We hire out robotics sets to schools for coding lessons, and our cars come back with bent sensors and worn drives.
We need an Arduino two-wheel robot car kit that our workshop can build once and then keep repairing.

1. Quantity and price: 2,000 kits a year, at a works price of about €40.
2. Maker: a small producer of teaching electronics. It can't pay for a dedicated tool for any piece over 60 mm across. We assemble by hand with screwdrivers, so all soldering must be done before delivery.
3. Room: the car must turn round on the spot in a maze lane 150 mm wide, and fit a storage cell of 120 x 120 x 90 mm.
4. Mass: at most 250 g with its battery. It must carry another 100 g of lesson modules, which are screwed on with M3 screws.
5. Driving: at least 0.35 m/s with that payload on smooth, level floors. It must cross tape and floor seams 1 mm high.
6. Sensing: it must find obstacles ahead from 50 mm to 2 m, and obey our 38 kHz infrared handsets.
7. Controller: our lessons are written for the Arduino Uno. Keep its outline of 68.6 x 53.3 mm, its 2.54 mm socket strips in their standard places and its USB type B port. Plugging in USB alone must not drive the wheels.
8. Power: 90 minutes on a charge, in lessons that average 2 W. We charge batteries off the car, on balance chargers for two-cell 7.4 V lithium packs, and swap them without tools. The car must also run from our 9 V bench supplies, which have a 5.5 x 2.1 mm plug.
9. Hard use: the car must survive a head-on knock of 25 N on the obstacle sensor, 50 N from a hand that leans on the frame, and a wheel held fast at full power.

# The design

**What the car must bear**

1. *Driving load.* I expect the car to weigh 0.22 kg, so 0.32 kg with payload. With 43 mm wheels, a start at 1 m/s² needs 0.32 x 1 x 0.0215 / 2 = 0.0034 N m a wheel. I allow double, for rolling and for the geared rotors.

2. *Abuse.* A leaning hand puts up to 50 N on the one tyre or caster that it is over. A wall puts 25 N on one side of the sensor.

**Turning inside the lane**

3. *Axle on the middle line of a round body.* The alternative is an axle near the tail. With 25 mm behind the axle and a front 40 mm wide, it could reach only √(75² − 20²) = 72 mm forward before it touched the lane's walls. It would also put more of the weight on a caster, where it gives no grip. With the axle in the middle of a 100 mm circle, the furthest point is the sensor's front edge, 60 mm out. The car sweeps 120 mm. Four driven wheels would double the motors and their cost.

4. *Two rigid ball casters, 42 mm fore and aft.* The balls hang 1.1 mm above the tyres' plane, and 1.3 mm once load takes up their play, so both tyres bear on a flat floor. One ball can climb 2 x 1.3 = 2.6 mm before the tyres lift; both at once can climb 1.3 mm. With 42 mm tyres, both at once could climb only 0.8 mm, less than a 1 mm tape. Sprung casters would go further, but cost more pieces.

**A frame without a large tool**

5. *Two flat decks instead of a moulded tub.* A tub would need a tool well over 60 mm. One deck isn't enough: the wheel notches leave a neck 47 mm wide, and the controller is 53.3 mm wide. It therefore gets a deck above the wheels.

6. *Polycarbonate, 2 mm, milled and deburred.* It needs no tool. Acrylic, cut by laser, would cost less and leave the cutter with a finished edge, but it is brittle: a deck may crack in a fall, and its broken edges can cut a child. Aluminium would be stiffer, but it would conduct beneath the boards' bare pins. Polycarbonate bends about a third further than acrylic, so the 50 N tests must be made on it.
   - A 50 N load in the middle of the upper deck gives 50 x 54 / 4 = 675 N mm across its cable holes, where 52 mm of width is left: 19 MPa. The deck sags there by up to 50 x 54³ / (48 x 2350 x 52 x 2³ / 12) = 2.0 mm, so its rim may touch the tyres while the hand leans.
   - A lean over the front caster makes the rear standoffs pull 14 N. At the notch corners that is 14 x 49.5 / (47 x 2² / 6) = 22 MPa.
   - Polycarbonate yields at about 60 MPa. The corners get a 3.5 mm radius. At the edges of holes and corners the stress may be double, up to 44 MPa.

7. *Brass standoffs, 28 mm.* The tyres' tops then clear the upper deck by 1.5 mm. The deck screws get only 0.1 N m beyond their threads' drag: 0.1 / (0.2 x 0.003) = 167 N on 10 mm² under the head, or 17 MPa. A nylon patch keeps them from working loose.

**Drives that fit between the tyres**

8. *Bought N20 gearmotors, 6 V, 50:1.* At 240 rpm the car does π x 0.043 x 4 = 0.54 m/s unloaded. At the rated 0.012 N m, a quarter of stall, it still does 0.41 m/s. A 100:1 box would halve the unloaded speed to 0.27 m/s and miss the target.

9. *A hollow wheel.* The hub reaches back over the gearbox, which puts the tread's centre 4.7 mm beyond the gearbox's face. A solid wheel 19 mm wide would have to start in front of the bracket. Its centre would lie over 10 mm out, with more than twice the bending on the shaft's bush.

10. *ABS hub, natural rubber tyre.* The hub presses onto the D shaft without a screw. The tyre is stretched over its rim.

11. *ABS saddle bracket.* Two pegs set the wheel's toe, and two 2 x 10 screws from below hold the bracket. With 50 N at the tyre, they carry 50 x 25.5 / 7.3 = 175 N between them. On 6.4 mm of full thread each, that is 175 / (2 x π x 2 x 6.4) = 2.2 MPa of shear; ABS bears over 20.

**A sensor that meets the wall first**

12. *A bought ultrasonic ranger, 20 mm to 4 m.* An infrared reflex sensor depends on the obstacle's colour. The ranger's cans look out 6 mm past the decks, so that neither deck stands in the beam. They therefore take the knocks.

13. *A stay behind the ranger.* Four soldered pins alone would bend. Two ABS buttresses back the board. A knock on one can loads the nearer one with 25 x 21.5 / 17 = 32 N, which gives about 6 MPa at its weakest height. Two screws and two pegs carry the force through the adapter board and a hard spacer into the deck.

**Control and power**

14. *One board with the motor driver on it.* An Uno with a driver board on top needs a second board and about 12 mm more height. I move one mounting hole 0.24 mm from the Uno's place, as a screw head would otherwise meet the socket strip.

15. *Supply.* The pack is 7.4 V, 600 mAh. Pack and jack feed the board through a diode each. A step-down converter supplies the motors, and another diode keeps USB off them. A slide switch stops both drives.

16. *Jammed wheel.* Each motor has a resettable fuse that holds 0.125 A and trips at 0.29 A. Running at rated torque takes 0.12 A, and stall takes 0.35 A. A warm fuse holds less, so long runs at rated torque must be tested; a start with payload takes only about 0.09 A.

17. *Wires.* Motor and battery leads rise through the rear hole, and the sensor's four wires through the front one. Slots on the brackets grip the motor leads, so that a pull doesn't reach the solder.

**Making**

- Decks: milled polycarbonate, deburred. Spacer: laser-cut acrylic. Inside corners are rounded.
- Hub, bracket and stay: injection-moulded ABS, with draft. The largest is 35 mm across.
- Tyre: compression-moulded rubber, 43 mm across.
- Controller and adapter: etched FR4, soldered before delivery, as are the motors' leads.
- Bought: gearmotors, casters, ranger, standoffs, screws, connectors, battery.

**Assembly and service**

1. Screw the casters on first, as the adapter board later covers the front one's screws.
2. Press the motors into their brackets, peg these into the lower deck and screw from below.
3. Stretch the tyres on and press the wheels onto their shafts.
4. Fit the long standoffs, the spacer and the finished sensor unit, then the battery's hook-and-loop strips.
5. Screw the short standoffs to the upper deck, feed the wires through it and screw it down.
6. Plug the battery's lead in under the controller, mount the controller, clamp the motor leads and push on the sensor plugs.
7. Slide the battery in from the rear, between the standoffs.

A drive comes out once its wheel is pulled off, two leads are freed and two screws undone. For the sensor or a caster, the upper deck must come off first: once its wires are freed, four screws from below release it with the controller still on it.

**Check against the brief**

- Price: not costed; this must be done for 2,000 kits, tools included, before release. Flat decks, small tools and standard motors serve it.
- Tool limit: met; the largest tooled piece is 43 mm, under 60.
- Lane: met, 120 mm swept of 150.
- Storage: met, 106 x 100 x about 80 mm, over the wires, in 120 x 120 x 90.
- Mass: met by estimate, 220 g of 250.
- Payload: 100 g is within the drives' rated torque, as 0.007 N m is needed of 0.012; both decks have spare M3 holes.
- Speed: met, 0.41 m/s at rated torque against 0.35.
- 1 mm seams: met when one ball crosses at a time, where the limit is 2.6 mm. A 1 mm strip that runs along under both balls, such as tape met at a shallow angle, would lift 42 mm tyres and strand the car. The 43 mm tyres put the loaded balls 0.8 + 0.5 = 1.3 mm up; that leaves 0.3 mm for tolerances and the tyres' squash, so a drive along such a strip must be tested. The car also rocks further on them, so the floor echoes must be tested with the car tipped each way.
- Obstacles: the ranger's rating covers the range; echoes from the floor are to be tested, as it sits 33 mm up.
- Handset: a 38 kHz receiver is on the board; its reach is to be tested.
- Uno outline, strips and USB: met. USB alone can't feed the motors.
- Run time: met by estimate; with 80% of the charge used, 7.4 x 0.6 x 0.8 / 2 = 1.78 h, or 107 minutes. A 500 mAh pack would give 89 minutes, a minute short. I allow the pack 37 x 25 mm and 12.5 x 600 / 500 = 15 mm of thickness, which fits between the standoffs and under the motor leads. The run time is to be tested.
- Charging and bench supply: met; the pack has a balance plug and the jack takes 7.5 to 12 V.
- Battery swap: met; one connector, no tools.
- 25 N knock: stay met at 6 MPa, as ABS yields at about 40; the ranger's own cans are to be tested.
- 50 N lean: met by the upper deck with the hand in its middle, at 19 MPa, and by the lower deck's neck with the hand over a caster, at 22 MPa. Over one tyre the gearbox bush gets 50 x 4.7 = 235 N mm; this, the lower deck under that load, the upper deck's rim beside its slots and its front and rear holes, the controller that a hand in the middle rests on, and the bought casters are to be tested. Near the rim the car tips first.
- Held wheel: not shown. Stall is only a fifth over the trip current, so the fuse's trip time is to be tested against the motor's heating.
- Worn drives: the gearmotors' life isn't shown; it must be tested at the lessons' load before release.

Weak spots that stay open:

- Door sills, and slope changes over about 3.5 degrees, lift the tyres. I must ask the buyer whether lessons meet any.
- Without encoders, straight running depends on how well the motors match; the drift must be measured.
- The hubs' crush ribs lose grip with repeated refitting, so spare hubs are needed. How many refits one bears must be tested, to settle the number of spares.

design.py (build123d, millimetres) builds the pieces and their assembly, and ends with product, the parts list, where each made piece names the folder of its shop programs. Its other words: bodies: what moves as one, the first standing still; joins: how the copies of a body hold; joints: a tree, each at 0 in the pose drawn; couples: gears, screws, belts and cables; rolls: how it runs on the floor; cables: drawn only; order: each copy with the way it comes from, and how far; show: about six seconds of the product at work; slack: loose by nature, but captive; along: threaded on before the wire is fixed; carries: the load of its use; yearly: how many are made in a year; spec: the ratings, loads, sizes and flows of such a product; drives: what moves each axis; tools: tool points with their payload; unit: two parts of one bought reducer or screw. Part 1 of 2:

FILE: design.py
"""Arduino two-wheel robot car: two round polycarbonate decks, two gearmotors, two ball casters, controller and ultrasonic ranger.
Front is +x, the right wheel is at -y."""

import math

from build123d import *


UP = (Align.CENTER, Align.CENTER, Align.MIN)
DOWN = (Align.CENTER, Align.CENTER, Align.MAX)
CUT = Mode.SUBTRACT
DRAFT = 1
SHUT_OFF = 4  # the lean of faces on which a mould's halves shut

# N20 gearmotor, 6 V, 50:1; its z runs out along the shaft from the gearbox's face
MOTOR_W, MOTOR_H = 12, 10
GEARBOX_L, CAN_L, CAP_L = 9, 13.8, 1.2
GEAR_PLATE_T, MID_PLATE_Z = 0.8, -4.1
SHAFT_D, SHAFT_FLAT, SHAFT_L, FLAT_FROM = 3, 2.5, 10, 2
MODULE, PINION, WHEEL, FIRST_PINION, FIRST_WHEEL = 0.15, 12, 30, 10, 32
GEAR_PIN_X, GEAR_PIN_D = MODULE * (PINION + WHEEL) / 2, 0.8
STAGE, FIRST_STAGE = WHEEL / PINION, FIRST_WHEEL / FIRST_PINION
ROTOR_SHAFT_D, ROTOR_D = 1, 7.6
BUSH_PLAY = 0.06
TAG_X, TAG_L = 4.4, 2
MOTOR_L = GEARBOX_L + CAN_L + CAP_L

# Wheel
TYRE_D, TYRE_W, TYRE_SIDE_D, TYRE_SHOULDER = 43, 19, 39, 1.6
TYRE_MOUTH_D, TYRE_CROWN = 29, 0.1  # the tread falls away from the seam round its middle
TYRE_HOLLOW_D, TYRE_HOLLOW_W = 35.5, 13  # the shoulders are cored out
TYRE_STRETCH = 0.025  # the tyre is moulded this much smaller than the rim
GROOVES, GROOVE_W, GROOVE_DEPTH, GROOVE_WAVE, GROOVE_HALF = 18, 2.2, 1.9, 2, 10.5
HUB_FACE_D, HUB_FACE_T, HUB_DISH_D, HUB_DISH = 26.5, 1.7, 23, 0.2
HUB_D, HUB_W, HUB_RIM_W, HUB_INNER_D, HUB_FLANGE_T = 35, 13.4, 8.2, 21.6, 1.2
HUB_TEETH, HUB_TOOTH_W, HUB_LUG_DROP = 12, 3, 1
HUB_BOSS_D = 7.5
HUB_BOSS_L, HUB_GRIP = 8.5, 0.02
HUB_RIB_GRIP, HUB_RIB_R, HUB_RIB_L, HUB_RIB_ANGLES = 0.2, 0.25, 3, (-100, -50, 50, 100)
SLIT_L = 6.7
SLIT_W = 1  # a blade that the mould bears
WHEEL_TURN = -55
TRACK = 68
HUB_MID = -HUB_FACE_T - HUB_RIM_W / 2
HUB_Y = TRACK / 2 - HUB_MID
GEARBOX_Y = HUB_Y - HUB_BOSS_L - FLAT_FROM
AXLE_Z = TYRE_D / 2

# Decks and standoffs
DECK_D, DECK_T = 100, 2
POST_AF, POST_L, SHORT_POST_L = 4.7, 28, 10
POST_THREAD, POST_TAP_DRILL, POST_THREAD_L, POST_DRILL_L, POST_CHAMFER, POST_MOUTH = 3, 2.5, 6, 8, 0.3, 0.15
M3_HOLE, M2_HOLE = 3.5, 2.3
PILOT_D = 1.6  # for a 2 mm tapping screw
PEG_D, PEG_HOLE, PEG_ENTRY, PEG_CHAMFER = 2, 2.1, 1.7, 0.4  # pegs locate the brackets and the ranger's stay in the lower deck
PEG_SLOT_L = 2.8  # a bracket's rear peg stands in a slot that points at its front one and takes up the scatter of their distance
GRID_IN, GRID_MID, GRID_OUT = 17, 27, 37.5
CABLE_HOLE_D, CABLE_HOLE_X = 16, 36
FRONT_HOLE_Y = -1.2  # leaves a web of one thickness beside the controller's standoff
SLOT_L, SLOT_W, SLOT_X, SLOT_Y = 34.5, 5.5, 4.2, 30
NOTCH_L, NOTCH_R = 45, 1.5
NOTCH_ROOT_R = 3.5  # the inner corners lie between standoff and bracket, where the deck bends most
NOTCH_Y = (TRACK - TYRE_W) / 2 - 1
LOWER_TOP = AXLE_Z - MOTOR_H / 2
LOWER_Z = LOWER_TOP - DECK_T
UPPER_Z = LOWER_TOP + POST_L
UPPER_TOP = UPPER_Z + DECK_T

# Motor bracket; its origin lies on the deck under the gearbox's face, the shaft points to -y
BRACKET_L, BRACKET_WALL, BRACKET_ROOF, BRACKET_LIP, BRACKET_PLAY = 17.3, 1.3, 1.8, 1, 0.1
BRACKET_RIB_W, BRACKET_RIB_H, BRACKET_SLOT, BRACKET_LEAD_IN = 6, 0.7, 4.6, 0.35
GRIP_D, GRIP_T, GRIP_SEAT, GRIP_Y = 6, 1, 0.8, 12.5  # a rubber pad, squeezed by a fifth
CLIP_X, CLIP_Y, CLIP_W, CLIP_T, CLIP_H, CLIP_SLOT = 3.5, 15, 11, 1.2, 3, 1
EAR_PITCH, EAR_D, EAR_T, EAR_Y = 19, 5, 8.5, 13.5  # the ears cover the points of their screws
FOOT_T, FOOT_PEG_Y = 1.5, 18.3
PINCH, PINCH_R, PINCH_YS = 0.04, 0.3, (10.5, 15.5)  # ribs keep the motor in the bracket until it is screwed down

# Ball caster, bought closed; the origin of cup and lid lies in the seam between them
CASTER_X, CASTER_PITCH = 42, 16
CUP_D, CUP_H, CUP_EDGE_R, LOBE_D, LOBE_H = 16, 9.6, 1.5, 6, 7
WINDOW_W, WINDOW_H = 2.4, 4
BALL_D, BALL_PLAY, BALL_LIFT, CUP_MOUTH_D = 12, 0.2, 1.1, 11.1  # loaded, the ball rises to 1.3, so the tyres bear even along a 1 mm tape
SMALL_BALL_D, SMALL_BALL_R, SMALL_BALL_RISE, POCKET_D = 3, 6.1, 4.4, 3.1  # the lips beside each window are 0.8 thick
LID_T, LID_HOLE_D = 1.4, 6
SEAM_Z = LOWER_Z - LID_T
BALL_Z = BALL_D / 2 + BALL_LIFT
SMALL_BALL_Z = BALL_Z + SMALL_BALL_RISE

# Controller, in its own coordinates: outline, holes and socket strips of the Arduino Uno R3
BOARD_T, BOARD_HOLE_D = 1.6, 3.2
BOARD_AT = (-31.1, -25.2, UPPER_TOP + SHORT_POST_L)
BOARD_OUTLINE = [(0, 0), (66, 0), (66, 2.5), (68.6, 5.1), (68.6, 37.8), (66, 40.4), (66, 51.8), (64.5, 53.3), (0, 53.3)]
BOARD_CORNER_R = 1
BOARD_HOLES = [(14, 2.5), (15, 50.8), (66, 7.6), (66, 35.6)]  # the second is 15.24 on the Uno, where a screw head meets the strip
PITCH, PIN_W, PIN_SEAT, PIN_HOLE, TAIL_L = 2.54, 0.64, 0.6, 1, 3
STRIP_W, STRIP_H, SOCKET_H, PIN_H = 2.5, 2.5, 8.5, 8.5
POWER_SOCKET, ANALOG_SOCKET = (27.94, 2.54), (50.8, 2.54)
HIGH_SOCKET, LOW_SOCKET = (18.8, 50.8), (45.72, 50.8)
DIGITAL_FIELD, DIGITAL_PINS = (36.2, 42.6), 8
ANALOG_FIELD, ANALOG_PINS = (47.7, 6.7), 6
BUS_HEADER, ISP_HEADER, PORT_HEADER = (63.1, 14.3), (63.1, 25.2), (63.2, 40.3)
SPARE_FIELD = (38.4, 15.3)
USB_AT, USB_L, USB_W, USB_H = (10, 40), 15.5, 12, 11  # USB type B
USB_PINS, USB_PIN_HOLE = [(-1.5, -1.25), (-1.5, 1.25), (-3.5, 1.25), (-3.5, -1.25)], 0.95
USB_LEGS, USB_LEG_HOLE = [(-6.2, -6), (-6.2, 6)], 2.3
JACK_AT, JACK_L, JACK_W, JACK_H, JACK_AXIS = (8.5, 7.4), 13.5, 9, 11, 6.5  # takes a 5.5 x 2.1 plug
JACK_PINS, JACK_TAB_W, JACK_TAB_T = [(0.15, 0), (-5.85, 0), (-2.85, -4.65)], 2.5, 0.3
JACK_SLOTS = [(1, 3.5), (1, 3), (3, 1)]  # the plated slots of the DC-005's land pattern
TERMINAL_AT, TERMINAL_PITCH, TERMINAL_HOLE = (5.6, 22.7), 5.08, 1.3
TERMINAL_BACK, TERMINAL_FRONT, TERMINAL_H, TERMINAL_WIRE_Z = 3.3, 4.1, 10, 4.5
TERMINAL_SCREW_Z, TERMINAL_THREAD = 8, 2.5
FERRULE_D, FERRULE_L, COLLAR_D, COLLAR_L, FERRULE_X = 1.3, 5, 2.9, 5.5, -2
RESET_AT, RESET_H, RESET_LEG_PITCH = (6, 50.5), 3.5, 7.4
IR_AT, IR_LEAN = (56.5, 22.3), 33
SWITCH_AT, SWITCH_L, SWITCH_W, SWITCH_H, SWITCH_KNOB_L = (6, 51.2), 6.7, 2.6, 1.4, 2.5  # MSK-12C02, under the board
SWITCH_LEGS, SWITCH_PEGS, SWITCH_PEG_HOLE = (-2.25, 0.75, 2.25), [(-1.5, 0), (1.5, 0)], 0.9
BATTERY_SOCKET_AT = (22.7, 14.8)  # under the board
JUMPER_L = 14
PH_PITCH, PH_PIN, PH_HOLE, PH_MOUTH, PH_BACK, PH_H, PH_WALL, PH_PLUG_END = 2, 0.5, 0.8, -6.25, 1.35, 4.8, 0.5, -8  # JST PH

# Ultrasonic ranger HC-SR04, its adapter and the pads
RANGER_W, RANGER_H, RANGER_T, RANGER_X, RANGER_Z = 45, 20, 1.2, 44, 33.2
CAN_D, CAN_H, CAN_PITCH, MESH_D, MESH_SINK, MESH_T = 16, 12.2, 26, 12.6, 0.3, 0.4
RANGER_PIN_X, RANGER_HEADER_Z = -5, -8.2
RANGER_TAIL_L, RANGER_JOINT_D = 1.8, 1.9  # the header's soldered tails stand out of the front face
ADAPTER_L, ADAPTER_W, ADAPTER_R, ADAPTER_X = 22, 45, 2.5, 36.5
ADAPTER_SPARE_X, ADAPTER_SPARE_PITCH = -2, 24
ADAPTER_SOCKET_X = -3
STAY_L, STAY_H, STAY_T, STAY_Y, STAY_SILL, STAY_HEEL_H = 14.8, 13, 2.4, 8.5, 2, 1.5
STAY_BOSS_X, STAY_BOSS_D, STAY_BOSS_H, STAY_PEG_X = -7.3, 4.6, 9.6, -12.8
LIP_T, LIP_H, LIP_SLOT, LIP_LEAD_IN = 1.5, 1.8, 1.7, 0.6  # the slot takes the HC-SR04 on 1.2 to 1.6 mm board
PAD_L, PAD_W, PAD_T, PAD_R = 21, 30, 3, 0.5
PAD_WINDOW_X, PAD_WINDOW_W, PAD_SLOT_W, PAD_HOLE_D = -5, 10, 4.4, 3  # it clears the pins and drops over the caster's screw heads
HOOK_L, HOOK_W, HOOK_T, HOOK_X, HOOK_PITCH = 31, 10, 1.5, -29.5, 30
PACK_L, PACK_W, PACK_H, PACK_X = 25, 37, 15, -26.5
LINK_AT, LINK_PITCH = (-43, 0, 27.5), 2.5  # the pack's in-line connector
LINK_PLUG, LINK_SOCKET, LINK_DEPTH = (2.8, 14, 5.4), (4, 19, 7), 8
BALANCE_AT, BALANCE_PLUG, BALANCE_PITCH = (-31, -PACK_W / 2), (9.8, 7.5, 4.1), 2.5  # JST XH, lying on the pack
ADAPTER_Z = LOWER_TOP + PAD_T
ADAPTER_TOP = ADAPTER_Z + BOARD_T
STAY_X = RANGER_X - RANGER_T
PACK_Z = LOWER_TOP + 2 * HOOK_T

# Screws and wires
M3_HEAD_D, M3_HEAD_H, M3_L = 5, 2, 6
TAPPING_L, STAY_SCREW_L = 10, 12  # brackets and casters take one length
WIRE_D, LEAD_D, BALANCE_LEAD_D = 1.5, 1.2, 1


def mirrored(x, y):
    return [(sx * x, sy * y) for sx in (1, -1) for sy in (1, -1)]


def row(count, pitch):
    """Places of a row, about its middle."""
    return [(k - (count - 1) / 2) * pitch for k in range(count)]


def field(first, columns, rows=1):
    """Places of a header's pins, row by row."""
    return [(first[0] + i * PITCH, first[1] + j * PITCH) for j in range(rows) for i in range(columns)]


def moved(at, places):
    return [(at[0] + x, at[1] + y) for x, y in places]


def lean(height):
    return height * math.tan(math.radians(DRAFT))


BRACKET_NOSE_Y = -BRACKET_LIP - BRACKET_PLAY - lean(MOTOR_H)
POSTS = mirrored(GRID_MID, GRID_MID)
SHORT_POSTS = moved(BOARD_AT, BOARD_HOLES)
CASTER_SCREWS = mirrored(CASTER_X, CASTER_PITCH / 2)
BRACKET_SCREWS = [(x, y) for y in row(2, 2 * (GEARBOX_Y - EAR_Y)) for x in row(2, EAR_PITCH)]
BRACKET_REAR_PEGS, BRACKET_FRONT_PEGS = ([(x, y) for y in row(2, 2 * (GEARBOX_Y - FOOT_PEG_Y))] for x in row(2, EAR_PITCH))
STAY_SCREWS, STAY_PEGS = ([(STAY_X + x, y) for y in row(2, 2 * STAY_Y)] for x in (STAY_BOSS_X, STAY_PEG_X))
TERMINAL_WAYS = [(0, y) for y in row(4, TERMINAL_PITCH)]
IR_LEGS = [(0, y) for y in row(3, PITCH)]
HEADER_PINS = field(DIGITAL_FIELD, DIGITAL_PINS, 3) + field(ANALOG_FIELD, ANALOG_PINS, 3) + field(BUS_HEADER, 2, 4) + field(ISP_HEADER, 2, 3) + field(PORT_HEADER, 1, 4)
SOCKET_PINS = field(POWER_SOCKET, 8) + field(ANALOG_SOCKET, 6) + field(HIGH_SOCKET, 10) + field(LOW_SOCKET, 8)
SPARE_HOLES = field(SPARE_FIELD, 6, 4)
BATTERY_PINS = moved(BATTERY_SOCKET_AT, [(0, y) for y in row(2, PH_PITCH)])
ADAPTER_RANGER_PINS = [(RANGER_X + RANGER_PIN_X - ADAPTER_X, y) for y in row(4, PITCH)]
ADAPTER_SPARE_HOLES = [(ADAPTER_SPARE_X, y) for y in row(2, ADAPTER_SPARE_PITCH)]
ADAPTER_HOLES = [(M2_HOLE, moved((-ADAPTER_X, 0), STAY_SCREWS)), (PEG_HOLE, moved((-ADAPTER_X, 0), STAY_PEGS))]
PAD_HOLES = moved((-ADAPTER_X, 0), STAY_SCREWS + STAY_PEGS)
ADAPTER_SOCKET_PINS = [(ADAPTER_SOCKET_X, y) for y in row(4, PH_PITCH)]
LOWER_HOLES = [
    (M3_HOLE, POSTS + mirrored(GRID_MID, GRID_OUT) + mirrored(GRID_OUT, GRID_MID) + mirrored(GRID_OUT, GRID_IN) + mirrored(GRID_MID, GRID_IN)),
    (M2_HOLE, CASTER_SCREWS + BRACKET_SCREWS + STAY_SCREWS),
    (PEG_HOLE, BRACKET_FRONT_PEGS + STAY_PEGS),
]
UPPER_HOLES = [
    (M3_HOLE, POSTS + mirrored(GRID_MID, GRID_OUT)),
    (BOARD_HOLE_D, SHORT_POSTS),
    (CABLE_HOLE_D, [(-CABLE_HOLE_X, 0), (0, 0), (CABLE_HOLE_X, FRONT_HOLE_Y)]),
]


# ---------------------------------------------------------------- chassis


def make_lower_deck():
    with BuildPart() as deck:
        with BuildSketch() as plate:
            Circle(DECK_D / 2)
            with Locations(*[(0, side * (NOTCH_Y + DECK_D / 2)) for side in (1, -1)]):
                RectangleRounded(NOTCH_L, DECK_D, NOTCH_ROOT_R, mode=CUT)
            fillet(plate.vertices().filter_by(lambda v: abs(v.Y) > GRID_OUT), NOTCH_R)
            for d, places in LOWER_HOLES:
                with Locations(*places):
                    Circle(d / 2, mode=CUT)
            with Locations(*BRACKET_REAR_PEGS):
                SlotOverall(PEG_SLOT_L, PEG_HOLE, mode=CUT)
        extrude(amount=DECK_T)
    return deck.part


def make_upper_deck():
    with BuildPart() as deck:
        with BuildSketch():
            Circle(DECK_D / 2)
            with Locations((SLOT_X, SLOT_Y), (SLOT_X, -SLOT_Y)):
                SlotOverall(SLOT_L, SLOT_W, mode=CUT)
            for d, places in UPPER_HOLES:
                with Locations(*places):
                    Circle(d / 2, mode=CUT)
        extrude(amount=DECK_T)
    return deck.part


def standoff(length, through):
    """A stock hexagon standoff with an M3 thread at each end, or one right through."""
    corner, mouth, thread, core = POST_AF / math.sqrt(3), POST_THREAD / 2 + POST_MOUTH, POST_THREAD / 2, POST_TAP_DRILL / 2
    point = core / math.tan(math.radians(59))
    inside = [(mouth, 0), (thread, POST_MOUTH)]
    inside += [] if through else [(thread, POST_THREAD_L), (core, POST_THREAD_L), (core, POST_DRILL_L), (0, POST_DRILL_L + point)]
    half = inside[::-1] + [(corner - POST_CHAMFER, 0), (corner + POST_CHAMFER, 2 * POST_CHAMFER)]
    with BuildPart() as post:
        with BuildSketch():
            RegularPolygon(POST_AF / 2, 6, major_radius=False)
        extrude(amount=length)
        with BuildSketch(Plane.XZ):
            Polygon(*half, *[(r, length - z) for r, z in half[::-1]], align=None)
        revolve(axis=Axis.Z, mode=Mode.INTERSECT)
    return post.part


def make_long_standoff():
    return standoff(POST_L, through=False)


def make_short_standoff():
    return standoff(SHORT_POST_L, through=True)


def peg(length):
    """A locating peg that hangs from z = 0, with its draft and lead-in."""
    tip = PEG_D / 2 - lean(length) / 2
    with BuildPart() as pin:
        with BuildSketch(Plane.XZ):
            Polygon((0, 0), (0, -length), (tip - PEG_CHAMFER, -length), (tip, PEG_CHAMFER - length), (PEG_D / 2, 0), align=None)
        revolve(axis=Axis.Z)
    return pin.part


def pilot(length):
    """The hole of a tapping screw that enters at z = 0, with its lead-in and draft."""
    r, draft = PILOT_D / 2, lean(length) / 3
    with BuildPart() as hole:
        with BuildSketch(Plane.XZ):
            Polygon((0, 0), (r + 0.35, 0), (r + draft, 0.3), (r - draft, length), (0, length), align=None)
        revolve(axis=Axis.Z)
    return hole.part


# ---------------------------------------------------------------- wheel


def d_section(d, across):
    """A D shaft's section, its flat toward -x."""
    with BuildSketch() as section:
        Circle(d / 2)
        with Locations((d / 2 - across, 0)):
            Rectangle(d, d, align=(Align.MAX, Align.CENTER), mode=CUT)
    return section.sketch


def make_hub():
    """The outer face lies at z = 0; the hollow side takes the bracket's nose."""
    face, inner, rim = HUB_FACE_D / 2, HUB_INNER_D / 2, HUB_D / 2
    rim_end, lug_h = -HUB_FACE_T - HUB_RIM_W, (HUB_RIM_W - HUB_FLANGE_T) / 2
    flange_top, flange_low = HUB_MID + HUB_FLANGE_T / 2, HUB_MID - HUB_FLANGE_T / 2
    boss, tooth_h = HUB_BOSS_D / 2, HUB_W + rim_end
    with BuildPart() as hub:
        with BuildSketch(Plane.XZ) as section:
            Polygon(
                (0, 0), (0, -HUB_BOSS_L), (boss - 0.5, -HUB_BOSS_L), (boss - 0.2, -HUB_BOSS_L + 0.3), (boss, -HUB_FACE_T),
                (inner - lean(HUB_W - HUB_FACE_T), -HUB_FACE_T), (inner, -HUB_W), (face - lean(HUB_W + flange_low), -HUB_W),
                (face, flange_low), (rim, flange_low), (rim, flange_top), (face, flange_top), (face - lean(-flange_top), 0),
                (HUB_DISH_D / 2, 0), (HUB_DISH_D / 2 - HUB_DISH, -HUB_DISH), (boss + HUB_DISH, -HUB_DISH), (boss, 0), align=None,
            )
            fillet(section.vertices().filter_by(lambda v: abs(v.Y + HUB_FACE_T) < 0.01), 0.6)
        revolve(axis=Axis.Z)
        # gaps between the encoder teeth
        with BuildSketch(Plane.XY.offset(rim_end)):
            with PolarLocations((face + inner) / 2, HUB_TEETH, start_angle=180 / HUB_TEETH):
                Rectangle(face - inner + 2, HUB_TOOTH_W)
        extrude(amount=-tooth_h, taper=-DRAFT, mode=CUT)
        # lugs that carry the tyre, staggered on the two sides of the flange
        for root, way, start in ((flange_low, -1, 0), (flange_top, 1, 180 / HUB_TEETH)):
            for k in range(HUB_TEETH):
                turn = Rot(0, 0, start + k * 360 / HUB_TEETH)
                for z, out, w in ((root, rim - 0.1, HUB_TOOTH_W), (root + way * lug_h, rim - 0.1 - HUB_LUG_DROP, HUB_TOOTH_W - 2 * lean(lug_h))):
                    with BuildSketch(Plane(turn * Pos(face - 1, 0, z))):
                        Rectangle(out - face + 1, w, align=(Align.MIN, Align.CENTER))
                loft(ruled=True)
        # D bore for the N20's 3 mm shaft, with its lead-in; the flat carries the torque and the slit lets the bore spring
        extrude(d_section(SHAFT_D - HUB_GRIP, SHAFT_FLAT - HUB_GRIP), amount=-HUB_BOSS_L, mode=CUT)
        with Locations((0, 0, -HUB_BOSS_L)):
            Cone(SHAFT_D / 2 + 0.3, SHAFT_FLAT - SHAFT_D / 2 - 0.1, 0.9, align=UP, mode=CUT)
        with BuildSketch():
            Rectangle(SLIT_L, SLIT_W, align=(Align.MIN, Align.CENTER))
        extrude(amount=-HUB_BOSS_L, mode=CUT)
        # four crush ribs tighten the bore toward the outer face and press the shaft onto its flat
        with BuildSketch():
            with Locations(*[Rot(0, 0, angle) * Pos((SHAFT_D - HUB_RIB_GRIP) / 2 + HUB_RIB_R, 0) for angle in HUB_RIB_ANGLES]):
                Circle(HUB_RIB_R)
        extrude(amount=-HUB_RIB_L)
    return hub.part


def make_tyre():
    outer, side, half, hollow = TYRE_D / 2, TYRE_SIDE_D / 2, TYRE_W / 2, TYRE_HOLLOW_D / 2
    bead, seat, mouth = HUB_FACE_D * (1 - TYRE_STRETCH) / 2, HUB_D * (1 - TYRE_STRETCH) / 2, TYRE_MOUTH_D / 2
    section = [
        (outer - TYRE_CROWN, half - TYRE_SHOULDER), (side, half), (mouth, half), (mouth - 0.2, -HUB_MID + 0.5), (bead, -HUB_MID),
        (bead, HUB_RIM_W / 2), (mouth + 0.3, HUB_RIM_W / 2), (hollow - 1, TYRE_HOLLOW_W / 2), (hollow, TYRE_HOLLOW_W / 2),
        (hollow, HUB_RIM_W / 2), (seat - HUB_LUG_DROP / 2, HUB_RIM_W / 4), (seat, HUB_FLANGE_T / 2),
    ]
    with BuildPart() as tyre:
        with BuildSketch(Plane.XZ):
            Polygon(*[(r, -z) for r, z in section[::-1]], (outer, 0), *section, align=None)
        revolve(axis=Axis.Z)
        with BuildSketch(Plane.YZ.offset(outer - GROOVE_DEPTH), mode=Mode.PRIVATE) as wave:
            with BuildLine():
                for x in (-GROOVE_W / 2, GROOVE_W / 2):
                    for way in (1, -1):
                        ThreePointArc((x, 0), (x + way * GROOVE_WAVE, way * GROOVE_HALF / 2), (x + way * GROOVE_WAVE / 3, way * GROOVE_HALF))
                for way in (1, -1):
                    Line(*[(x + way * GROOVE_WAVE / 3, way * GROOVE_HALF) for x in (-GROOVE_W / 2, GROOVE_W / 2)])
            make_face()
        groove = extrude(wave.sketch, amount=GROOVE_DEPTH + 1, dir=(1, 0, 0), mode=Mode.PRIVATE)
        with PolarLocations(0, GROOVES):
            add(groove, mode=CUT)
    return tyre.part


# ---------------------------------------------------------------- gearmotor (bought) and its bracket


def bracket_body():
    """The saddle before its channel is cut."""
    with BuildPart() as body:
        with BuildSketch():
            with Locations((0, BRACKET_NOSE_Y)):
                Rectangle(MOTOR_W + 2 * (BRACKET_PLAY + BRACKET_WALL), BRACKET_L + BRACKET_LIP, align=(Align.CENTER, Align.MIN))
        extrude(amount=MOTOR_H + BRACKET_ROOF, taper=DRAFT / 2)
        fillet(body.edges().filter_by(Axis.Y).group_by(Axis.Z)[-1], 1)
        # the open end leans, as the mould shuts on it
        split(bisect_by=Plane((0, BRACKET_NOSE_Y + BRACKET_LIP + BRACKET_L, 0), z_dir=Vector(0, -1, 0).rotate(Axis.X, SHUT_OFF)))
    return body.part


def lip_window():
    """The arch by which the bracket's lip passes over the shaft's bush."""
    with BuildSketch(Plane.XZ) as window:
        with Locations((0, MOTOR_H / 2)):
            Circle(BRACKET_SLOT / 2)
        Polygon((-BRACKET_SLOT / 2 - 0.3, 0), (BRACKET_SLOT / 2 + 0.3, 0), (BRACKET_SLOT / 2, MOTOR_H / 2), (-BRACKET_SLOT / 2, MOTOR_H / 2), align=None)
    return window.sketch


def make_motor_bracket():
    gap, sides = -MID_PLATE_Z - GEAR_PLATE_T, row(2, EAR_PITCH)
    screw_hole, locating_peg = pilot(EAR_T), peg(PEG_ENTRY)
    with BuildPart() as bracket:
        add(bracket_body())
        # two ears for tapping screws, each on a foot with a peg that sets the wheel's toe
        with BuildSketch():
            with Locations((0, EAR_Y)):
                SlotCenterToCenter(EAR_PITCH, EAR_D)
        extrude(amount=EAR_T, taper=DRAFT)
        with BuildSketch():
            with Locations(*[(x, (EAR_Y + FOOT_PEG_Y) / 2) for x in sides]):
                SlotCenterToCenter(FOOT_PEG_Y - EAR_Y, EAR_D, rotation=90)
        extrude(amount=FOOT_T, taper=DRAFT)
        with Locations(*[(x, FOOT_PEG_Y) for x in sides]):
            add(locating_peg)
        with Locations(*[(x, EAR_Y) for x in sides]):
            add(screw_hole, mode=CUT)
        # channel for the motor, 0.2 wider than it, which takes the torque on its flats
        with BuildSketch(Plane.XY.offset(MOTOR_H + BRACKET_PLAY)):
            with Locations((0, -BRACKET_PLAY)):
                Rectangle(MOTOR_W + 2 * BRACKET_PLAY, 2 * BRACKET_L, align=(Align.CENTER, Align.MIN))
        extrude(amount=-MOTOR_H - BRACKET_PLAY, taper=-DRAFT / 2, mode=CUT)
        fillet(bracket.edges().filter_by(Axis.Y).filter_by_position(Axis.Z, MOTOR_H, MOTOR_H + 2 * BRACKET_PLAY), 0.5)
        with BuildSketch():
            with Locations((0, -BRACKET_LEAD_IN)):
                Rectangle(MOTOR_W + 2 * (BRACKET_PLAY + BRACKET_LEAD_IN), 2 * BRACKET_L, align=(Align.CENTER, Align.MIN))
        extrude(amount=1, taper=30, mode=CUT)
        extrude(lip_window(), amount=2 * BRACKET_LIP, dir=(0, -1, 0), mode=CUT)
        # a rib between the gearbox's plates stops the motor along its axis
        with BuildSketch(Plane.XY.offset(MOTOR_H + BRACKET_PLAY)):
            with Locations((0, GEAR_PLATE_T + gap / 2)):
                Rectangle(BRACKET_RIB_W, gap - 2 * BRACKET_PLAY)
        extrude(amount=-BRACKET_RIB_H, taper=15)
        # seat of the pad that presses the can onto the deck once the feet are screwed down
        with BuildSketch(Plane.XY.offset(MOTOR_H)):
            with Locations((0, GRIP_Y + GRIP_D / 2)):
                SlotCenterToCenter(GRIP_D, GRIP_D + 0.4, rotation=90)
        extrude(amount=GRIP_SEAT, taper=DRAFT, mode=CUT)
        # two slots pinch the motor's leads, so that a pull doesn't reach its tags
        with BuildSketch(Plane.XY.offset(MOTOR_H + BRACKET_ROOF)):
            with Locations((0, CLIP_Y)):
                Rectangle(CLIP_W, CLIP_T)
                with Locations((CLIP_X, 0), (-CLIP_X, 0)):
                    Rectangle(CLIP_SLOT, CLIP_T, mode=CUT)
        extrude(amount=CLIP_H, taper=DRAFT / 2)
        # four tapered ribs pinch the can's sides
        with Locations(*[(x, y, MOTOR_H / 2) for x in row(2, MOTOR_W + 2 * (PINCH_R - PINCH)) for y in PINCH_YS]):
            Cone(PINCH_R - 0.1, PINCH_R + 0.1, MOTOR_H - 1)
    return bracket.part


def make_motor_pad():
    with BuildPart() as pad:
        Cone(GRIP_D / 2 - 0.5, GRIP_D / 2, GRIP_T, align=DOWN)
    return pad.part


def teeth(count, gap_first=False):
    """Outline of one of the gearbox's spur gears; tooth flanks are straight"""
    pitch, points = MODULE * count / 2, []
    flank = [(pitch - 1.2 * MODULE, 0.24), (pitch, 0.2), (pitch + 0.9 * MODULE, 0.05)]
    for k in range(count):
        for r, part in [(r, -a) for r, a in flank] + flank[::-1]:
            turn = 2 * math.pi * (k + part + gap_first / 2) / count
            points.append((r * math.cos(turn), r * math.sin(turn)))
    with BuildSketch() as outline:
        Polygon(*points, align=None)
    return outline.sketch


def make_gearbox_frame():
    """Three brass plates on two posts, with the pin of the lay gears and the output bush."""
    with BuildPart() as frame:
        for top, hole in ((0, SHAFT_D + BUSH_PLAY), (MID_PLATE_Z, 2.4), (GEAR_PLATE_T - GEARBOX_L, ROTOR_SHAFT_D + BUSH_PLAY)):
            with BuildSketch(Plane.XY.offset(top)):
                RectangleRounded(MOTOR_W, MOTOR_H, 0.6)
                Circle(hole / 2, mode=CUT)
            extrude(amount=-GEAR_PLATE_T)
        with BuildSketch():
            with Locations((-4.5, 3.5), (4.5, -3.5)):
                Circle(0.9)
            with Locations((GEAR_PIN_X, 0)):
                Circle(GEAR_PIN_D / 2)
        extrude(amount=-GEARBOX_L)
        with BuildSketch():
            Circle(2)
            Circle((SHAFT_D + BUSH_PLAY) / 2, mode=CUT)
        extrude(amount=0.7)
    return frame.part


def compound_gear(wheel, wheel_z, pinion_z, lay):
    with BuildPart() as gear:
        for count, (low, high) in ((wheel, wheel_z), (PINION, pinion_z)):
            extrude(Pos(0, 0, low) * teeth(count, lay), amount=high - low, dir=(0, 0, 1))
        Cylinder((GEAR_PIN_D + BUSH_PLAY) / 2, 2 * GEARBOX_L, mode=CUT)
    return gear.part


def make_first_gear():
    return compound_gear(FIRST_WHEEL, (-8.1, -6.8), (-6.8, -5), lay=True)


def make_second_gear():
    return compound_gear(WHEEL, (-6.2, -5), (-5, -2.65), lay=False)


def make_third_gear():
    return compound_gear(WHEEL, (-4, -2.9), (-2.9, -0.9), lay=True)


def make_output_shaft():
    """3 mm D shaft with the last gear; the second gear idles on its tail."""
    with BuildPart() as shaft:
        extrude(Pos(0, 0, FLAT_FROM) * d_section(SHAFT_D, SHAFT_FLAT), amount=SHAFT_L - FLAT_FROM)
        with BuildSketch(Plane.XZ):
            Polygon((SHAFT_D / 2 - 0.3, SHAFT_L), (SHAFT_D / 2 + 0.3, SHAFT_L - 0.6), (SHAFT_D / 2 + 0.3, SHAFT_L), align=None)
        revolve(axis=Axis.Z, mode=CUT)
        with Locations((0, 0, FLAT_FROM)):
            Cylinder(SHAFT_D / 2, FLAT_FROM + 1, align=DOWN)
        extrude(Pos(0, 0, -2.6) * teeth(WHEEL), amount=1.75, dir=(0, 0, 1))
        Cylinder(GEAR_PIN_D / 2, 6.4, align=DOWN)
    return shaft.part


def can_section(inset=0):
    with BuildSketch() as section:
        Circle(MOTOR_W / 2 - inset)
        Rectangle(MOTOR_W, MOTOR_H - 2 * inset, mode=Mode.INTERSECT)
    return section.sketch


def make_motor_can():
    """Drawn steel can with its front bush and two magnets."""
    with BuildPart() as can:
        extrude(Pos(0, 0, -GEARBOX_L) * can_section(), amount=-CAN_L)
        extrude(Pos(0, 0, -GEARBOX_L - 1) * can_section(0.5), amount=-CAN_L, mode=CUT)
        with BuildSketch(Plane.XY.offset(-GEARBOX_L - 2)):
            add(can_section(0.4))
            Circle(ROTOR_D / 2 + 0.25, mode=CUT)
            Rectangle(4, MOTOR_H, mode=CUT)
        extrude(amount=-9)
        Cylinder((ROTOR_SHAFT_D + BUSH_PLAY) / 2, MOTOR_L, align=DOWN, mode=CUT)
    return can.part


def make_motor_rotor():
    """Three poles, commutator and pinion on one shaft; the windings aren't drawn"""
    with BuildPart() as rotor:
        with BuildSketch(Plane.XY.offset(-GEARBOX_L - 2.5)):
            Circle(ROTOR_D / 2)
            with PolarLocations(ROTOR_D / 2, 3):
                Rectangle(4, 1, mode=CUT)
        extrude(amount=-8)
        with Locations((0, 0, -GEARBOX_L - 1.1)):
            Cylinder(1.1, CAN_L - 1.2, align=DOWN)
        with Locations((0, 0, -7)):
            Cylinder(ROTOR_SHAFT_D / 2, MOTOR_L - 6.5, align=DOWN)
        extrude(Pos(0, 0, -8.1) * teeth(FIRST_PINION), amount=1.4, dir=(0, 0, 1))
    return rotor.part


def make_motor_cap():
    """End cap with the rear bush and two solder tags; the brushes aren't drawn"""
    with BuildPart() as cap:
        extrude(Pos(0, 0, -MOTOR_L) * can_section(), amount=CAP_L)
        with Locations((0, 0, -MOTOR_L)):
            Cylinder(2.5, 1.1, align=DOWN)
            with Locations((TAG_X, 0), (-TAG_X, 0)):
                Box(0.3, 1.5, TAG_L, align=DOWN)
        Cylinder((ROTOR_SHAFT_D + BUSH_PLAY) / 2, 2 * MOTOR_L, align=DOWN, mode=CUT)
    return cap.part


# ---------------------------------------------------------------- ball caster (bought)


def cup_body():
    """The cup before it is hollowed."""
    with BuildPart() as lobes:
        with BuildSketch():
            SlotCenterToCenter(CASTER_PITCH, LOBE_D, rotation=90)
        extrude(amount=-LOBE_H, taper=DRAFT)
        fillet(lobes.edges().group_by(Axis.Z)[0], 0.8)
    with BuildPart() as body:
        Cone(CUP_D / 2 - lean(CUP_H), CUP_D / 2, CUP_H, align=DOWN)
        fillet(body.edges().sort_by(Axis.Z)[0], CUP_EDGE_R)
        add(lobes.part)
    return body.part


def make_caster_cup():
    room, centre = BALL_D / 2 + BALL_PLAY, BALL_Z - SEAM_Z
    mouth_z = centre - math.sqrt(room**2 - (CUP_MOUTH_D / 2) ** 2)
    floor = SMALL_BALL_Z - POCKET_D / 2 - SEAM_Z
    with BuildPart() as cup:
        add(cup_body())
        with BuildSketch(Plane.XZ):
            with BuildLine():
                Polyline((room, centre), (room + lean(-centre), 0), (0, 0), (0, -CUP_H), (CUP_MOUTH_D / 2, -CUP_H), (CUP_MOUTH_D / 2, mouth_z))
                RadiusArc((CUP_MOUTH_D / 2, mouth_z), (room, centre), -room)
            make_face()
        revolve(axis=Axis.Z, mode=CUT)
        # pockets of the four small balls, each with a window too narrow for its ball
        with Locations((0, 0, floor)):
            with PolarLocations(SMALL_BALL_R, 4, start_angle=45):
                Cylinder(POCKET_D / 2, -floor, align=UP, mode=CUT)
        with PolarLocations(SMALL_BALL_R + 0.5, 4, start_angle=45):
            Box(POCKET_D, WINDOW_W, WINDOW_H, align=(Align.MIN, Align.CENTER, Align.MAX), mode=CUT)
        with Locations(*[(0, y) for y in row(2, CASTER_PITCH)]):
            Cylinder(PILOT_D / 2, LOBE_H, align=DOWN, mode=CUT)
            Cone(PILOT_D / 2, PILOT_D / 2 + 0.3, 0.3, align=DOWN, mode=CUT)
    return cup.part


def make_caster_lid():
    """It backs the small balls. The catches that keep it on the cup aren't drawn"""
    with BuildPart() as lid:
        with BuildSketch():
            Circle(CUP_D / 2)
            SlotCenterToCenter(CASTER_PITCH, LOBE_D, rotation=90)
            Circle(LID_HOLE_D / 2, mode=CUT)  # room for the crown of the big ball
            with Locations(*[(0, y) for y in row(2, CASTER_PITCH)]):
                Circle(M2_HOLE / 2, mode=CUT)
        extrude(amount=LID_T)
    return lid.part


def make_ball(d):
    with BuildPart() as ball:
        Sphere(d / 2)
    return ball.part


# ---------------------------------------------------------------- controller and the parts that stand on it


def make_controller_board():
    holes = [
        (BOARD_HOLE_D, BOARD_HOLES), (PIN_HOLE, HEADER_PINS + SOCKET_PINS + SPARE_HOLES + moved(IR_AT, IR_LEGS)),
        (USB_PIN_HOLE, moved(USB_AT, USB_PINS)), (USB_LEG_HOLE, moved(USB_AT, USB_LEGS)),
        (TERMINAL_HOLE, moved(TERMINAL_AT, TERMINAL_WAYS)), (PH_HOLE, BATTERY_PINS), (SWITCH_PEG_HOLE, moved(SWITCH_AT, SWITCH_PEGS)),
    ]
    with BuildPart() as board:
        with BuildSketch() as outline:
            Polygon(*BOARD_OUTLINE, align=None)
            fillet(outline.vertices(), BOARD_CORNER_R)
            for d, places in holes:
                with Locations(*places):
                    Circle(d / 2, mode=CUT)
            for place, (x, y) in zip(moved(JACK_AT, JACK_PINS), JACK_SLOTS):
                with Locations(place):
                    SlotOverall(max(x, y), min(x, y), rotation=90 * (y > x), mode=CUT)
        extrude(amount=BOARD_T)
    return board.part


def make_socket_strip(count):
    places = field((0, 0), count)
    with BuildPart() as strip:
        with Locations(((count - 1) * PITCH / 2, 0)):
            Box(count * PITCH, STRIP_W, SOCKET_H, align=UP)
        with BuildSketch(Plane.XY.offset(SOCKET_H)):
            with Locations(*places):
                Rectangle(1.8, 1.8)
        extrude(amount=-0.6, taper=35, mode=CUT)
        with Locations(*[(x, y, SOCKET_H) for x, y in places]):
            Box(0.9, 0.9, 6.5, align=DOWN, mode=CUT)
        with Locations(*places):
            Box(PIN_W, 0.4, TAIL_L, align=DOWN)
    return strip.part


def make_pin_strip(columns, rows=1):
    """The plastic of a pin header, notched between its pins."""
    with BuildPart() as strip:
        with BuildSketch():
            with Locations(((columns - 1) * PITCH / 2, (rows - 1) * PITCH / 2)):
                Rectangle(columns * PITCH - (PITCH - STRIP_W), rows * PITCH - (PITCH - STRIP_W))
            with Locations(*[p for k, p in enumerate(field((-PITCH / 2, -PITCH / 2), columns + 1, rows + 1)) if k % (columns + 1) in (0, columns) or k // (columns + 1) in (0, rows)]):
                Rectangle(0.6, 0.6, rotation=45, mode=CUT)
            with Locations(*field((0, 0), columns, rows)):
                Rectangle(PIN_SEAT, PIN_SEAT, mode=CUT)
        extrude(amount=STRIP_H)
    return strip.part


def make_header_pin():
    with BuildPart() as pin:
        with Locations((0, 0, -TAIL_L)):
            Box(PIN_W, PIN_W, TAIL_L + PIN_H, align=UP)
        chamfer(pin.edges().group_by(Axis.Z)[-1], 0.2)
    return pin.part


def make_jumper_plug():
    with BuildPart() as plug:
        Box(STRIP_W, STRIP_W, JUMPER_L, align=UP)
        Box(PIN_SEAT, PIN_SEAT, PIN_H - STRIP_H + 0.5, align=UP, mode=CUT)
        with Locations((0, 0, JUMPER_L)):
            Box(WIRE_D + 0.2, WIRE_D + 0.2, 2, align=DOWN, mode=CUT)
        with Locations((0, -STRIP_W / 2, 5.5)):
            Box(1.4, 0.8, 4, mode=CUT)  # the window of the contact's latch
    return plug.part


def make_usb_socket():
    """USB type B; the origin lies under the middle of its closed end."""
    with BuildPart() as usb:
        Box(USB_L, USB_W, USB_H, align=(Align.MAX, Align.CENTER, Align.MIN))
        fillet(usb.edges().filter_by(Axis.X).group_by(Axis.Z)[-1], 0.5)
        with BuildSketch(Plane.YZ.offset(-USB_L)):
            with Locations((0, USB_H / 2)):
                Polygon((-4.25, -3.9), (4.25, -3.9), (4.25, 2.3), (2.8, 3.9), (-2.8, 3.9), (-4.25, 2.3), align=None)
                Rectangle(5.6, 3.2, mode=CUT)
        extrude(amount=9, mode=CUT)
        with Locations((-3.8, 0, USB_H)):
            Box(0.2, USB_W, 0.3, mode=CUT)  # seam of the rear cover
        with Locations((0, 0, 4), (0, 0, 8.5)):
            with BuildSketch(Plane.YZ, mode=Mode.PRIVATE) as bead:
                SlotOverall(6.5, 0.9)
            add(extrude(bead.sketch, amount=0.25, mode=Mode.PRIVATE))
        with Locations(Pos(0, 2.8, 6.2) * Rot(0, 90, 0)):
            Cone(0.7, 1.1, 0.25, align=DOWN, mode=CUT)  # dimple that stakes the rear cover
        # a spring finger is lanced out of each side
        for side in (1, -1):
            with BuildSketch(Plane.XZ.offset(side * USB_W / 2)):
                with Locations((-USB_L, USB_H / 2)):
                    Polygon((1, -3.9), (3, -2.2), (9, -2.2), (9, -1.9), (2.9, -1.9), (1, -3.5), align=None)
                    Polygon((1, 3.5), (2.9, 1.9), (9, 1.9), (9, 2.2), (3, 2.2), (1, 3.9), align=None)
            extrude(amount=0.2, both=True, mode=CUT)
        with Locations(*USB_PINS):
            Cylinder(0.3, TAIL_L, align=DOWN)
        with Locations(*USB_LEGS):
            Box(1.8, 0.4, TAIL_L, align=DOWN)
    return usb.part


def make_barrel_jack():
    """The origin lies under the middle of its closed end."""
    with BuildPart() as jack:
        with BuildSketch(Plane.YZ):
            Rectangle(JACK_W, JACK_AXIS, align=(Align.CENTER, Align.MIN))
            with Locations((0, JACK_AXIS)):
                Circle(4.1)
        extrude(amount=-JACK_L)
        with BuildSketch(Plane.YZ):
            with Locations((0, JACK_AXIS)):
                Circle(4.25)
        extrude(amount=-1.6)  # the band round its closed end
        with Locations((-JACK_L, 0)):
            Box(3, JACK_W, JACK_H, align=(Align.MIN, Align.CENTER, Align.MIN))
        with BuildSketch(Plane.YZ.offset(-JACK_L)):
            with Locations((0, JACK_AXIS)):
                Circle(3.15)
                Circle(1, mode=CUT)
        extrude(amount=10, mode=CUT)
        with Locations(JACK_PINS[1]):
            Box(JACK_TAB_T, JACK_TAB_W, TAIL_L, align=DOWN)
    return jack.part


def make_jack_pin_tab():
    with BuildPart() as tab:
        with BuildSketch(Plane.YZ):
            with Locations((0, -TAIL_L)):
                Rectangle(JACK_TAB_W, TAIL_L + JACK_AXIS, align=(Align.CENTER, Align.MIN))
            with Locations((0, JACK_AXIS)):
                Circle(1.8)
            with Locations((0, 2.2)):
                Circle(0.35, mode=CUT)
        extrude(amount=JACK_TAB_T)
        with BuildSketch(Plane.YZ):
            with Locations((0, JACK_AXIS)):
                Circle(1)
                Circle(0.45, mode=CUT)
        extrude(amount=2 * JACK_TAB_T)
    return tab.part


def make_jack_side_tab():
    with BuildPart() as tab:
        Box(JACK_TAB_W, JACK_TAB_T, 4, align=UP)
        Box(JACK_TAB_W, JACK_TAB_T, TAIL_L, align=DOWN)
    return tab.part


def make_terminal_block():
    """Four ways at 5.08; the origin lies in the middle of its row of pins, the wires come from -x."""
    with BuildPart() as block:
        with BuildSketch(Plane.XZ):
            Polygon((-TERMINAL_BACK, 0), (TERMINAL_FRONT, 0), (TERMINAL_FRONT, 6.6), (2.3, TERMINAL_H), (-2.6, TERMINAL_H), (-TERMINAL_BACK, 7), align=None)
        extrude(amount=2 * TERMINAL_PITCH, both=True)
        with Locations(*[(0, y, TERMINAL_H) for y in row(3, TERMINAL_PITCH)]):
            Box(8, 0.4, 0.8, mode=CUT)
        with Locations(*TERMINAL_WAYS):
            Cylinder(0.5, TAIL_L, align=DOWN)
            with Locations((0, 0, TERMINAL_H)):
                Cylinder(1.75, TERMINAL_H - TERMINAL_SCREW_Z + 0.5, align=DOWN, mode=CUT)
                Cylinder(TERMINAL_THREAD / 2, TERMINAL_H - TERMINAL_WIRE_Z - 1, align=DOWN, mode=CUT)
            with Locations((3.4, 0, 8.5)):
                Box(1.4, 0.7, 1.6, mode=CUT)
            with Locations((FERRULE_X, 0, TERMINAL_WIRE_Z - FERRULE_D / 2)):
                Box(FERRULE_L + 0.3, 2.7, 2, align=(Align.MIN, Align.CENTER, Align.MIN), mode=CUT)
            with Locations((FERRULE_X, 0, TERMINAL_WIRE_Z)):
                Box(2, COLLAR_D + 0.5, COLLAR_D + 0.5, align=(Align.MAX, Align.CENTER, Align.CENTER), mode=CUT)
    return block.part


def make_terminal_screw():
    with BuildPart() as screw:
        Cylinder(1.6, 1.3, align=UP)
        Cylinder(TERMINAL_THREAD / 2, TERMINAL_SCREW_Z - TERMINAL_WIRE_Z - FERRULE_D / 2, align=DOWN)
        with Locations((0, 0, 1.3)):
            Box(4, 0.6, 1.2, mode=CUT)
    return screw.part


def make_ferrule():
    with BuildPart() as ferrule:
        with BuildSketch():
            Polygon(
                (FERRULE_L, 0), (FERRULE_L, FERRULE_D / 2), (0, FERRULE_D / 2), (0, COLLAR_D / 2 - 0.5), (-0.8, COLLAR_D / 2),
                (-COLLAR_L, COLLAR_D / 2), (-COLLAR_L, COLLAR_D / 2 - 0.4), (-1, COLLAR_D / 2 - 0.4), (-1, 0), align=None,
            )
        revolve(axis=Axis.X)
        with Locations(*[(FERRULE_L / 2 + x, y) for x in row(5, 0.9) for y in row(2, FERRULE_D)]):
            Box(0.35, 0.3, FERRULE_D, mode=CUT)  # marks of the crimping die
    return ferrule.part


def make_reset_switch():
    with BuildPart() as switch:
        Box(6, 4.8, RESET_H, align=UP)
        chamfer(switch.edges().filter_by(Axis.Z), 0.3)
        with BuildSketch(Plane.XY.offset(RESET_H)):
            Rectangle(6, 4.8)
            RectangleRounded(5.4, 4.2, 0.4, mode=CUT)
        extrude(amount=-0.25, mode=CUT)  # the edge of its cover
        Box(RESET_LEG_PITCH + 0.6, 1, 0.3, align=UP)
    return switch.part


def make_reset_button():
    with BuildPart() as button:
        Cylinder(1.6, 1.8, align=UP)
        fillet(button.edges().sort_by(Axis.Z)[-1], 0.4)
    return button.part


IR_FACE = Pos(0, 0, 1.8) * Rot(0, -IR_LEAN, 0)


def make_ir_receiver():
    """Shielded 38 kHz receiver, bent back on its three legs."""
    with BuildPart() as receiver:
        with Locations(IR_FACE * Pos(-0.6, 0, 0)):
            Box(3, 6.6, 6.8, align=UP)
        with Locations(IR_FACE * Pos(0.9, 0, 3.6) * Rot(0, 90, 0)):
            Cylinder(2.5, 1, mode=CUT)
            with Locations((0, 0, 0.25)):
                Box(5.8, 0.4, 0.7)
                Box(0.4, 5.8, 0.7)
        with Locations(*[(x, y, -TAIL_L) for x, y in IR_LEGS]):
            Box(0.4, 0.5, TAIL_L + 2.2, align=UP)
    return receiver.part


def make_ir_lens():
    with BuildPart() as lens:
        with Locations(IR_FACE * Pos(0.4, 0, 3.6) * Rot(0, 90, 0)):
            Cone(2.5, 2.2, 0.4, align=UP)
    return lens.part

def make_power_switch():
    """Changeover slide switch with three legs, four solder tabs and two pegs."""
    with BuildPart() as switch:
        Box(SWITCH_L, SWITCH_W, SWITCH_H, align=UP)
        with Locations(*[(x, SWITCH_W / 2) for x in SWITCH_LEGS]):
            Box(0.4, 2, 0.15, align=UP)
        with Locations(*mirrored(SWITCH_L / 2, 1.1)):
            Box(1, 0.4, 0.15, align=UP)
        with Locations(*SWITCH_PEGS):
            Cylinder(0.375, 0.5, align=DOWN)
        with Locations((-0.75, -SWITCH_W / 2, SWITCH_H / 2)):
            Box(1.3, SWITCH_KNOB_L, 1.1, align=(Align.CENTER, Align.MAX, Align.CENTER))
    return switch.part


def ph_width(ways):
    return (ways - 1) * PH_PITCH + 3.9


def make_ph_socket(ways):
    """JST PH, side entry from -x, with the slot that keys its plug."""
    pins = [(0, y) for y in row(ways, PH_PITCH)]
    with BuildPart() as socket:
        with Locations((PH_MOUTH, 0)):
            Box(PH_BACK - PH_MOUTH, ph_width(ways), PH_H, align=(Align.MIN, Align.CENTER, Align.MIN))
            with Locations((0, 0, PH_WALL)):
                Box(-PH_MOUTH - 0.5, ph_width(ways) - 2 * PH_WALL, PH_H - 2 * PH_WALL, align=(Align.MIN, Align.CENTER, Align.MIN), mode=CUT)
                Box(4, 1.6, PH_H, align=(Align.MIN, Align.CENTER, Align.MIN), mode=CUT)
        with Locations(*pins):
            Box(PH_PIN, PH_PIN, TAIL_L, align=DOWN)
            with Locations((0, 0, PH_H / 2)):
                Box(4, PH_PIN, PH_PIN, align=(Align.MAX, Align.CENTER, Align.CENTER))
    return socket.part


def make_ph_plug(ways):
    with BuildPart() as plug:
        with Locations((PH_PLUG_END, 0, PH_H / 2)):
            Box(-PH_PLUG_END - 0.5, ph_width(ways) - 2 * PH_WALL - 0.1, PH_H - 2 * PH_WALL - 0.1, align=(Align.MIN, Align.CENTER, Align.CENTER))
            Box(5.5, 1.4, PH_H / 2, align=(Align.MIN, Align.CENTER, Align.MIN))
            Box(1, ph_width(ways), PH_H - 2 * PH_WALL - 0.1, align=(Align.MIN, Align.CENTER, Align.CENTER))
            with Locations(*[(0, y) for y in row(ways, PH_PITCH)]):
                Box(3, 1.6, 1.7, mode=CUT)
                with Locations((-PH_PLUG_END, 0)):
                    Box(4.5, PH_PIN - 0.04, PH_PIN - 0.04, align=(Align.MAX, Align.CENTER, Align.CENTER), mode=CUT)
    return plug.part


# ---------------------------------------------------------------- ranger, adapter, battery


def make_ranger_board():
    """The origin lies in the middle of its front face, which looks along +x."""
    with BuildPart() as board:
        with BuildSketch(Plane.YZ):
            RectangleRounded(RANGER_W, RANGER_H, 0.5)
            with Locations(*mirrored(RANGER_W / 2 - 1.8, RANGER_H / 2 - 1.8)):
                Circle(0.9, mode=CUT)
            with Locations(*[(y, RANGER_HEADER_Z) for y in row(4, PITCH)]):
                Circle(PIN_HOLE / 2, mode=CUT)
        extrude(amount=-RANGER_T)
    return board.part


def make_ranger_chip():
    with BuildPart() as chip:
        Box(1.5, 3.9, 8.7, align=(Align.MAX, Align.CENTER, Align.CENTER))
        with Locations(*[(0, 0, z) for z in row(7, 1.27)]):
            Box(0.3, 6, 0.4, align=(Align.MAX, Align.CENTER, Align.CENTER))
    return chip.part


def make_ranger_can():
    with BuildPart() as can:
        Cylinder(CAN_D / 2, CAN_H, align=UP)
        fillet(can.edges().sort_by(Axis.Z)[-1], 0.8)
        with Locations((0, 0, CAN_H)):
            Cylinder(MESH_D / 2, MESH_SINK + MESH_T, align=DOWN, mode=CUT)
        with Locations((0, 0, CAN_H - MESH_SINK - MESH_T)):
            Cylinder(MESH_D / 2 - 0.5, CAN_H - 3, align=DOWN, mode=CUT)
        with Locations((0, 0, 2)):
            Cone(1.5, 3.5, 4, align=UP)  # the piezo element's horn
    return can.part


def make_ranger_mesh():
    with BuildPart() as mesh:
        Cylinder(MESH_D / 2, MESH_T, align=DOWN)
        with Locations(*[(x, 0) for x in row(13, 0.9)]):
            Box(0.35, MESH_D, MESH_T / 2, mode=CUT)
    return mesh.part


def make_ranger_crystal():
    with BuildPart() as crystal:
        with BuildSketch(Plane.YZ):
            SlotOverall(10, 3.6)
        extrude(amount=3)
        fillet(crystal.edges().group_by(Axis.X)[-1], 0.5)
    return crystal.part


def make_ranger_header():
    """Four pins, soldered through the ranger and bent down into the adapter; from -y, the transmitter's side: supply, trigger, echo, ground."""
    drop = RANGER_Z + RANGER_HEADER_Z - ADAPTER_Z + 1.2
    with BuildPart() as header:
        with Locations((-RANGER_T, 0)):
            Box(STRIP_H, 4 * PITCH, STRIP_W, align=(Align.MAX, Align.CENTER, Align.CENTER))
        with Locations(*[(RANGER_PIN_X, y) for y in row(4, PITCH)]):
            Box(PIN_W, PIN_W, drop, align=DOWN)
            with Locations((-PIN_W / 2, 0)):
                Box(PIN_W / 2 - RANGER_PIN_X + RANGER_TAIL_L, PIN_W, PIN_W, align=(Align.MIN, Align.CENTER, Align.CENTER))
        with Locations(*[Pos(0, y) * Rot(0, 90, 0) for y in row(4, PITCH)]):
            Cone(RANGER_JOINT_D / 2, PIN_HOLE / 2, 1, align=UP)
    return header.part


def make_adapter_board():
    with BuildPart() as board:
        with BuildSketch():
            RectangleRounded(ADAPTER_L, ADAPTER_W, ADAPTER_R)
            for d, places in ((PIN_HOLE, ADAPTER_RANGER_PINS + ADAPTER_SPARE_HOLES), (PH_HOLE, ADAPTER_SOCKET_PINS), *ADAPTER_HOLES):
                with Locations(*places):
                    Circle(d / 2, mode=CUT)
        extrude(amount=BOARD_T)
    return board.part


def make_ranger_stay():
    """Takes a knock on the cans off the ranger's pins and into the deck: two screws from below draw it down on adapter and pad,
    and two pegs through all three set the ranger's aim. The origin lies on the adapter, under the ranger's back."""
    sill_h, sides = RANGER_Z - RANGER_H / 2 - ADAPTER_TOP, row(2, 2 * STAY_Y)
    lip_top, front = sill_h + LIP_H, LIP_SLOT + LIP_T
    screw_hole, locating_peg = pilot(STAY_BOSS_H), peg(BOARD_T + PAD_T + PEG_ENTRY)
    with BuildPart() as stay:
        # the sill carries the ranger's lower edge; the face between the cans stays free for the header's joints
        with BuildSketch():
            with Locations((-STAY_SILL, 0)):
                Rectangle(STAY_SILL + RANGER_T, 2 * STAY_Y, align=(Align.MIN, Align.CENTER))
        extrude(amount=sill_h, taper=DRAFT)
        # two buttresses back it, each with a heel behind its screw; it is soldered while it leans on them
        for y in sides:
            for z, length in ((0, STAY_L), (STAY_HEEL_H, STAY_L - lean(STAY_HEEL_H) * 2), (STAY_H, STAY_T)):
                with BuildSketch(Plane.XY.offset(z)):
                    with Locations((-lean(z) / 2, y)):
                        Rectangle(length, STAY_T - lean(z), align=(Align.MAX, Align.CENTER))
            loft(ruled=True)
        # a low lip with a lead-in holds its face under each can
        with BuildSketch(Plane.XZ):
            Polygon(
                (-0.5, 0), (front, 0), (front - lean(lip_top), lip_top), (LIP_SLOT + LIP_LEAD_IN, lip_top),
                (LIP_SLOT + lean(LIP_H), lip_top - LIP_LEAD_IN), (LIP_SLOT, sill_h), (-0.5, sill_h), align=None,
            )
        lip = extrude(amount=STAY_T / 2 - lean(lip_top), both=True, mode=Mode.PRIVATE)
        with Locations(*[(0, y) for y in sides]):
            add(lip)
        with Locations(*[(STAY_BOSS_X, y) for y in sides]):
            Cone(STAY_BOSS_D / 2, STAY_BOSS_D / 2 - lean(STAY_BOSS_H), STAY_BOSS_H, align=UP)
            add(screw_hole, mode=CUT)
        with Locations(*[(STAY_PEG_X, y) for y in sides]):
            add(locating_peg)
    return stay.part


def make_adapter_pad():
    """A hard black spacer that keeps the adapter's pins off the deck."""
    caster = CASTER_X - ADAPTER_X
    with BuildPart() as pad:
        with BuildSketch():
            RectangleRounded(PAD_L, PAD_W, PAD_R)
            with BuildSketch(mode=CUT) as window:
                with Locations((PAD_WINDOW_X, 0)):
                    Rectangle(caster - PAD_WINDOW_X, PAD_WINDOW_W, align=(Align.MIN, Align.CENTER))
                with Locations((caster, 0)):
                    SlotCenterToCenter(CASTER_PITCH, PAD_SLOT_W, rotation=90)
                fillet(window.vertices().filter_by(lambda v: abs(abs(v.Y) - PAD_WINDOW_W / 2) < 0.01), PAD_T / 2)
            with Locations(*PAD_HOLES):
                Circle(PAD_HOLE_D / 2, mode=CUT)
        extrude(amount=PAD_T)
    return pad.part


def make_tape(length):
    with BuildPart() as tape:
        Box(length, HOOK_W, HOOK_T, align=UP)
    return tape.part


def make_battery():
    with BuildPart() as pack:
        Box(PACK_L, PACK_W, PACK_H, align=UP)
        fillet(pack.edges(), 1.5)
    return pack.part


def make_link_plug():
    """The pack's half of the in-line connector; its nose lies at the origin and points to +y."""
    with BuildPart() as plug:
        Box(*LINK_PLUG, align=(Align.CENTER, Align.MAX, Align.CENTER))
        with Locations(*[(0, -LINK_PLUG[1], z) for z in row(2, LINK_PITCH)]):
            Box(1.7, 6, 1.7, mode=CUT)
    return plug.part
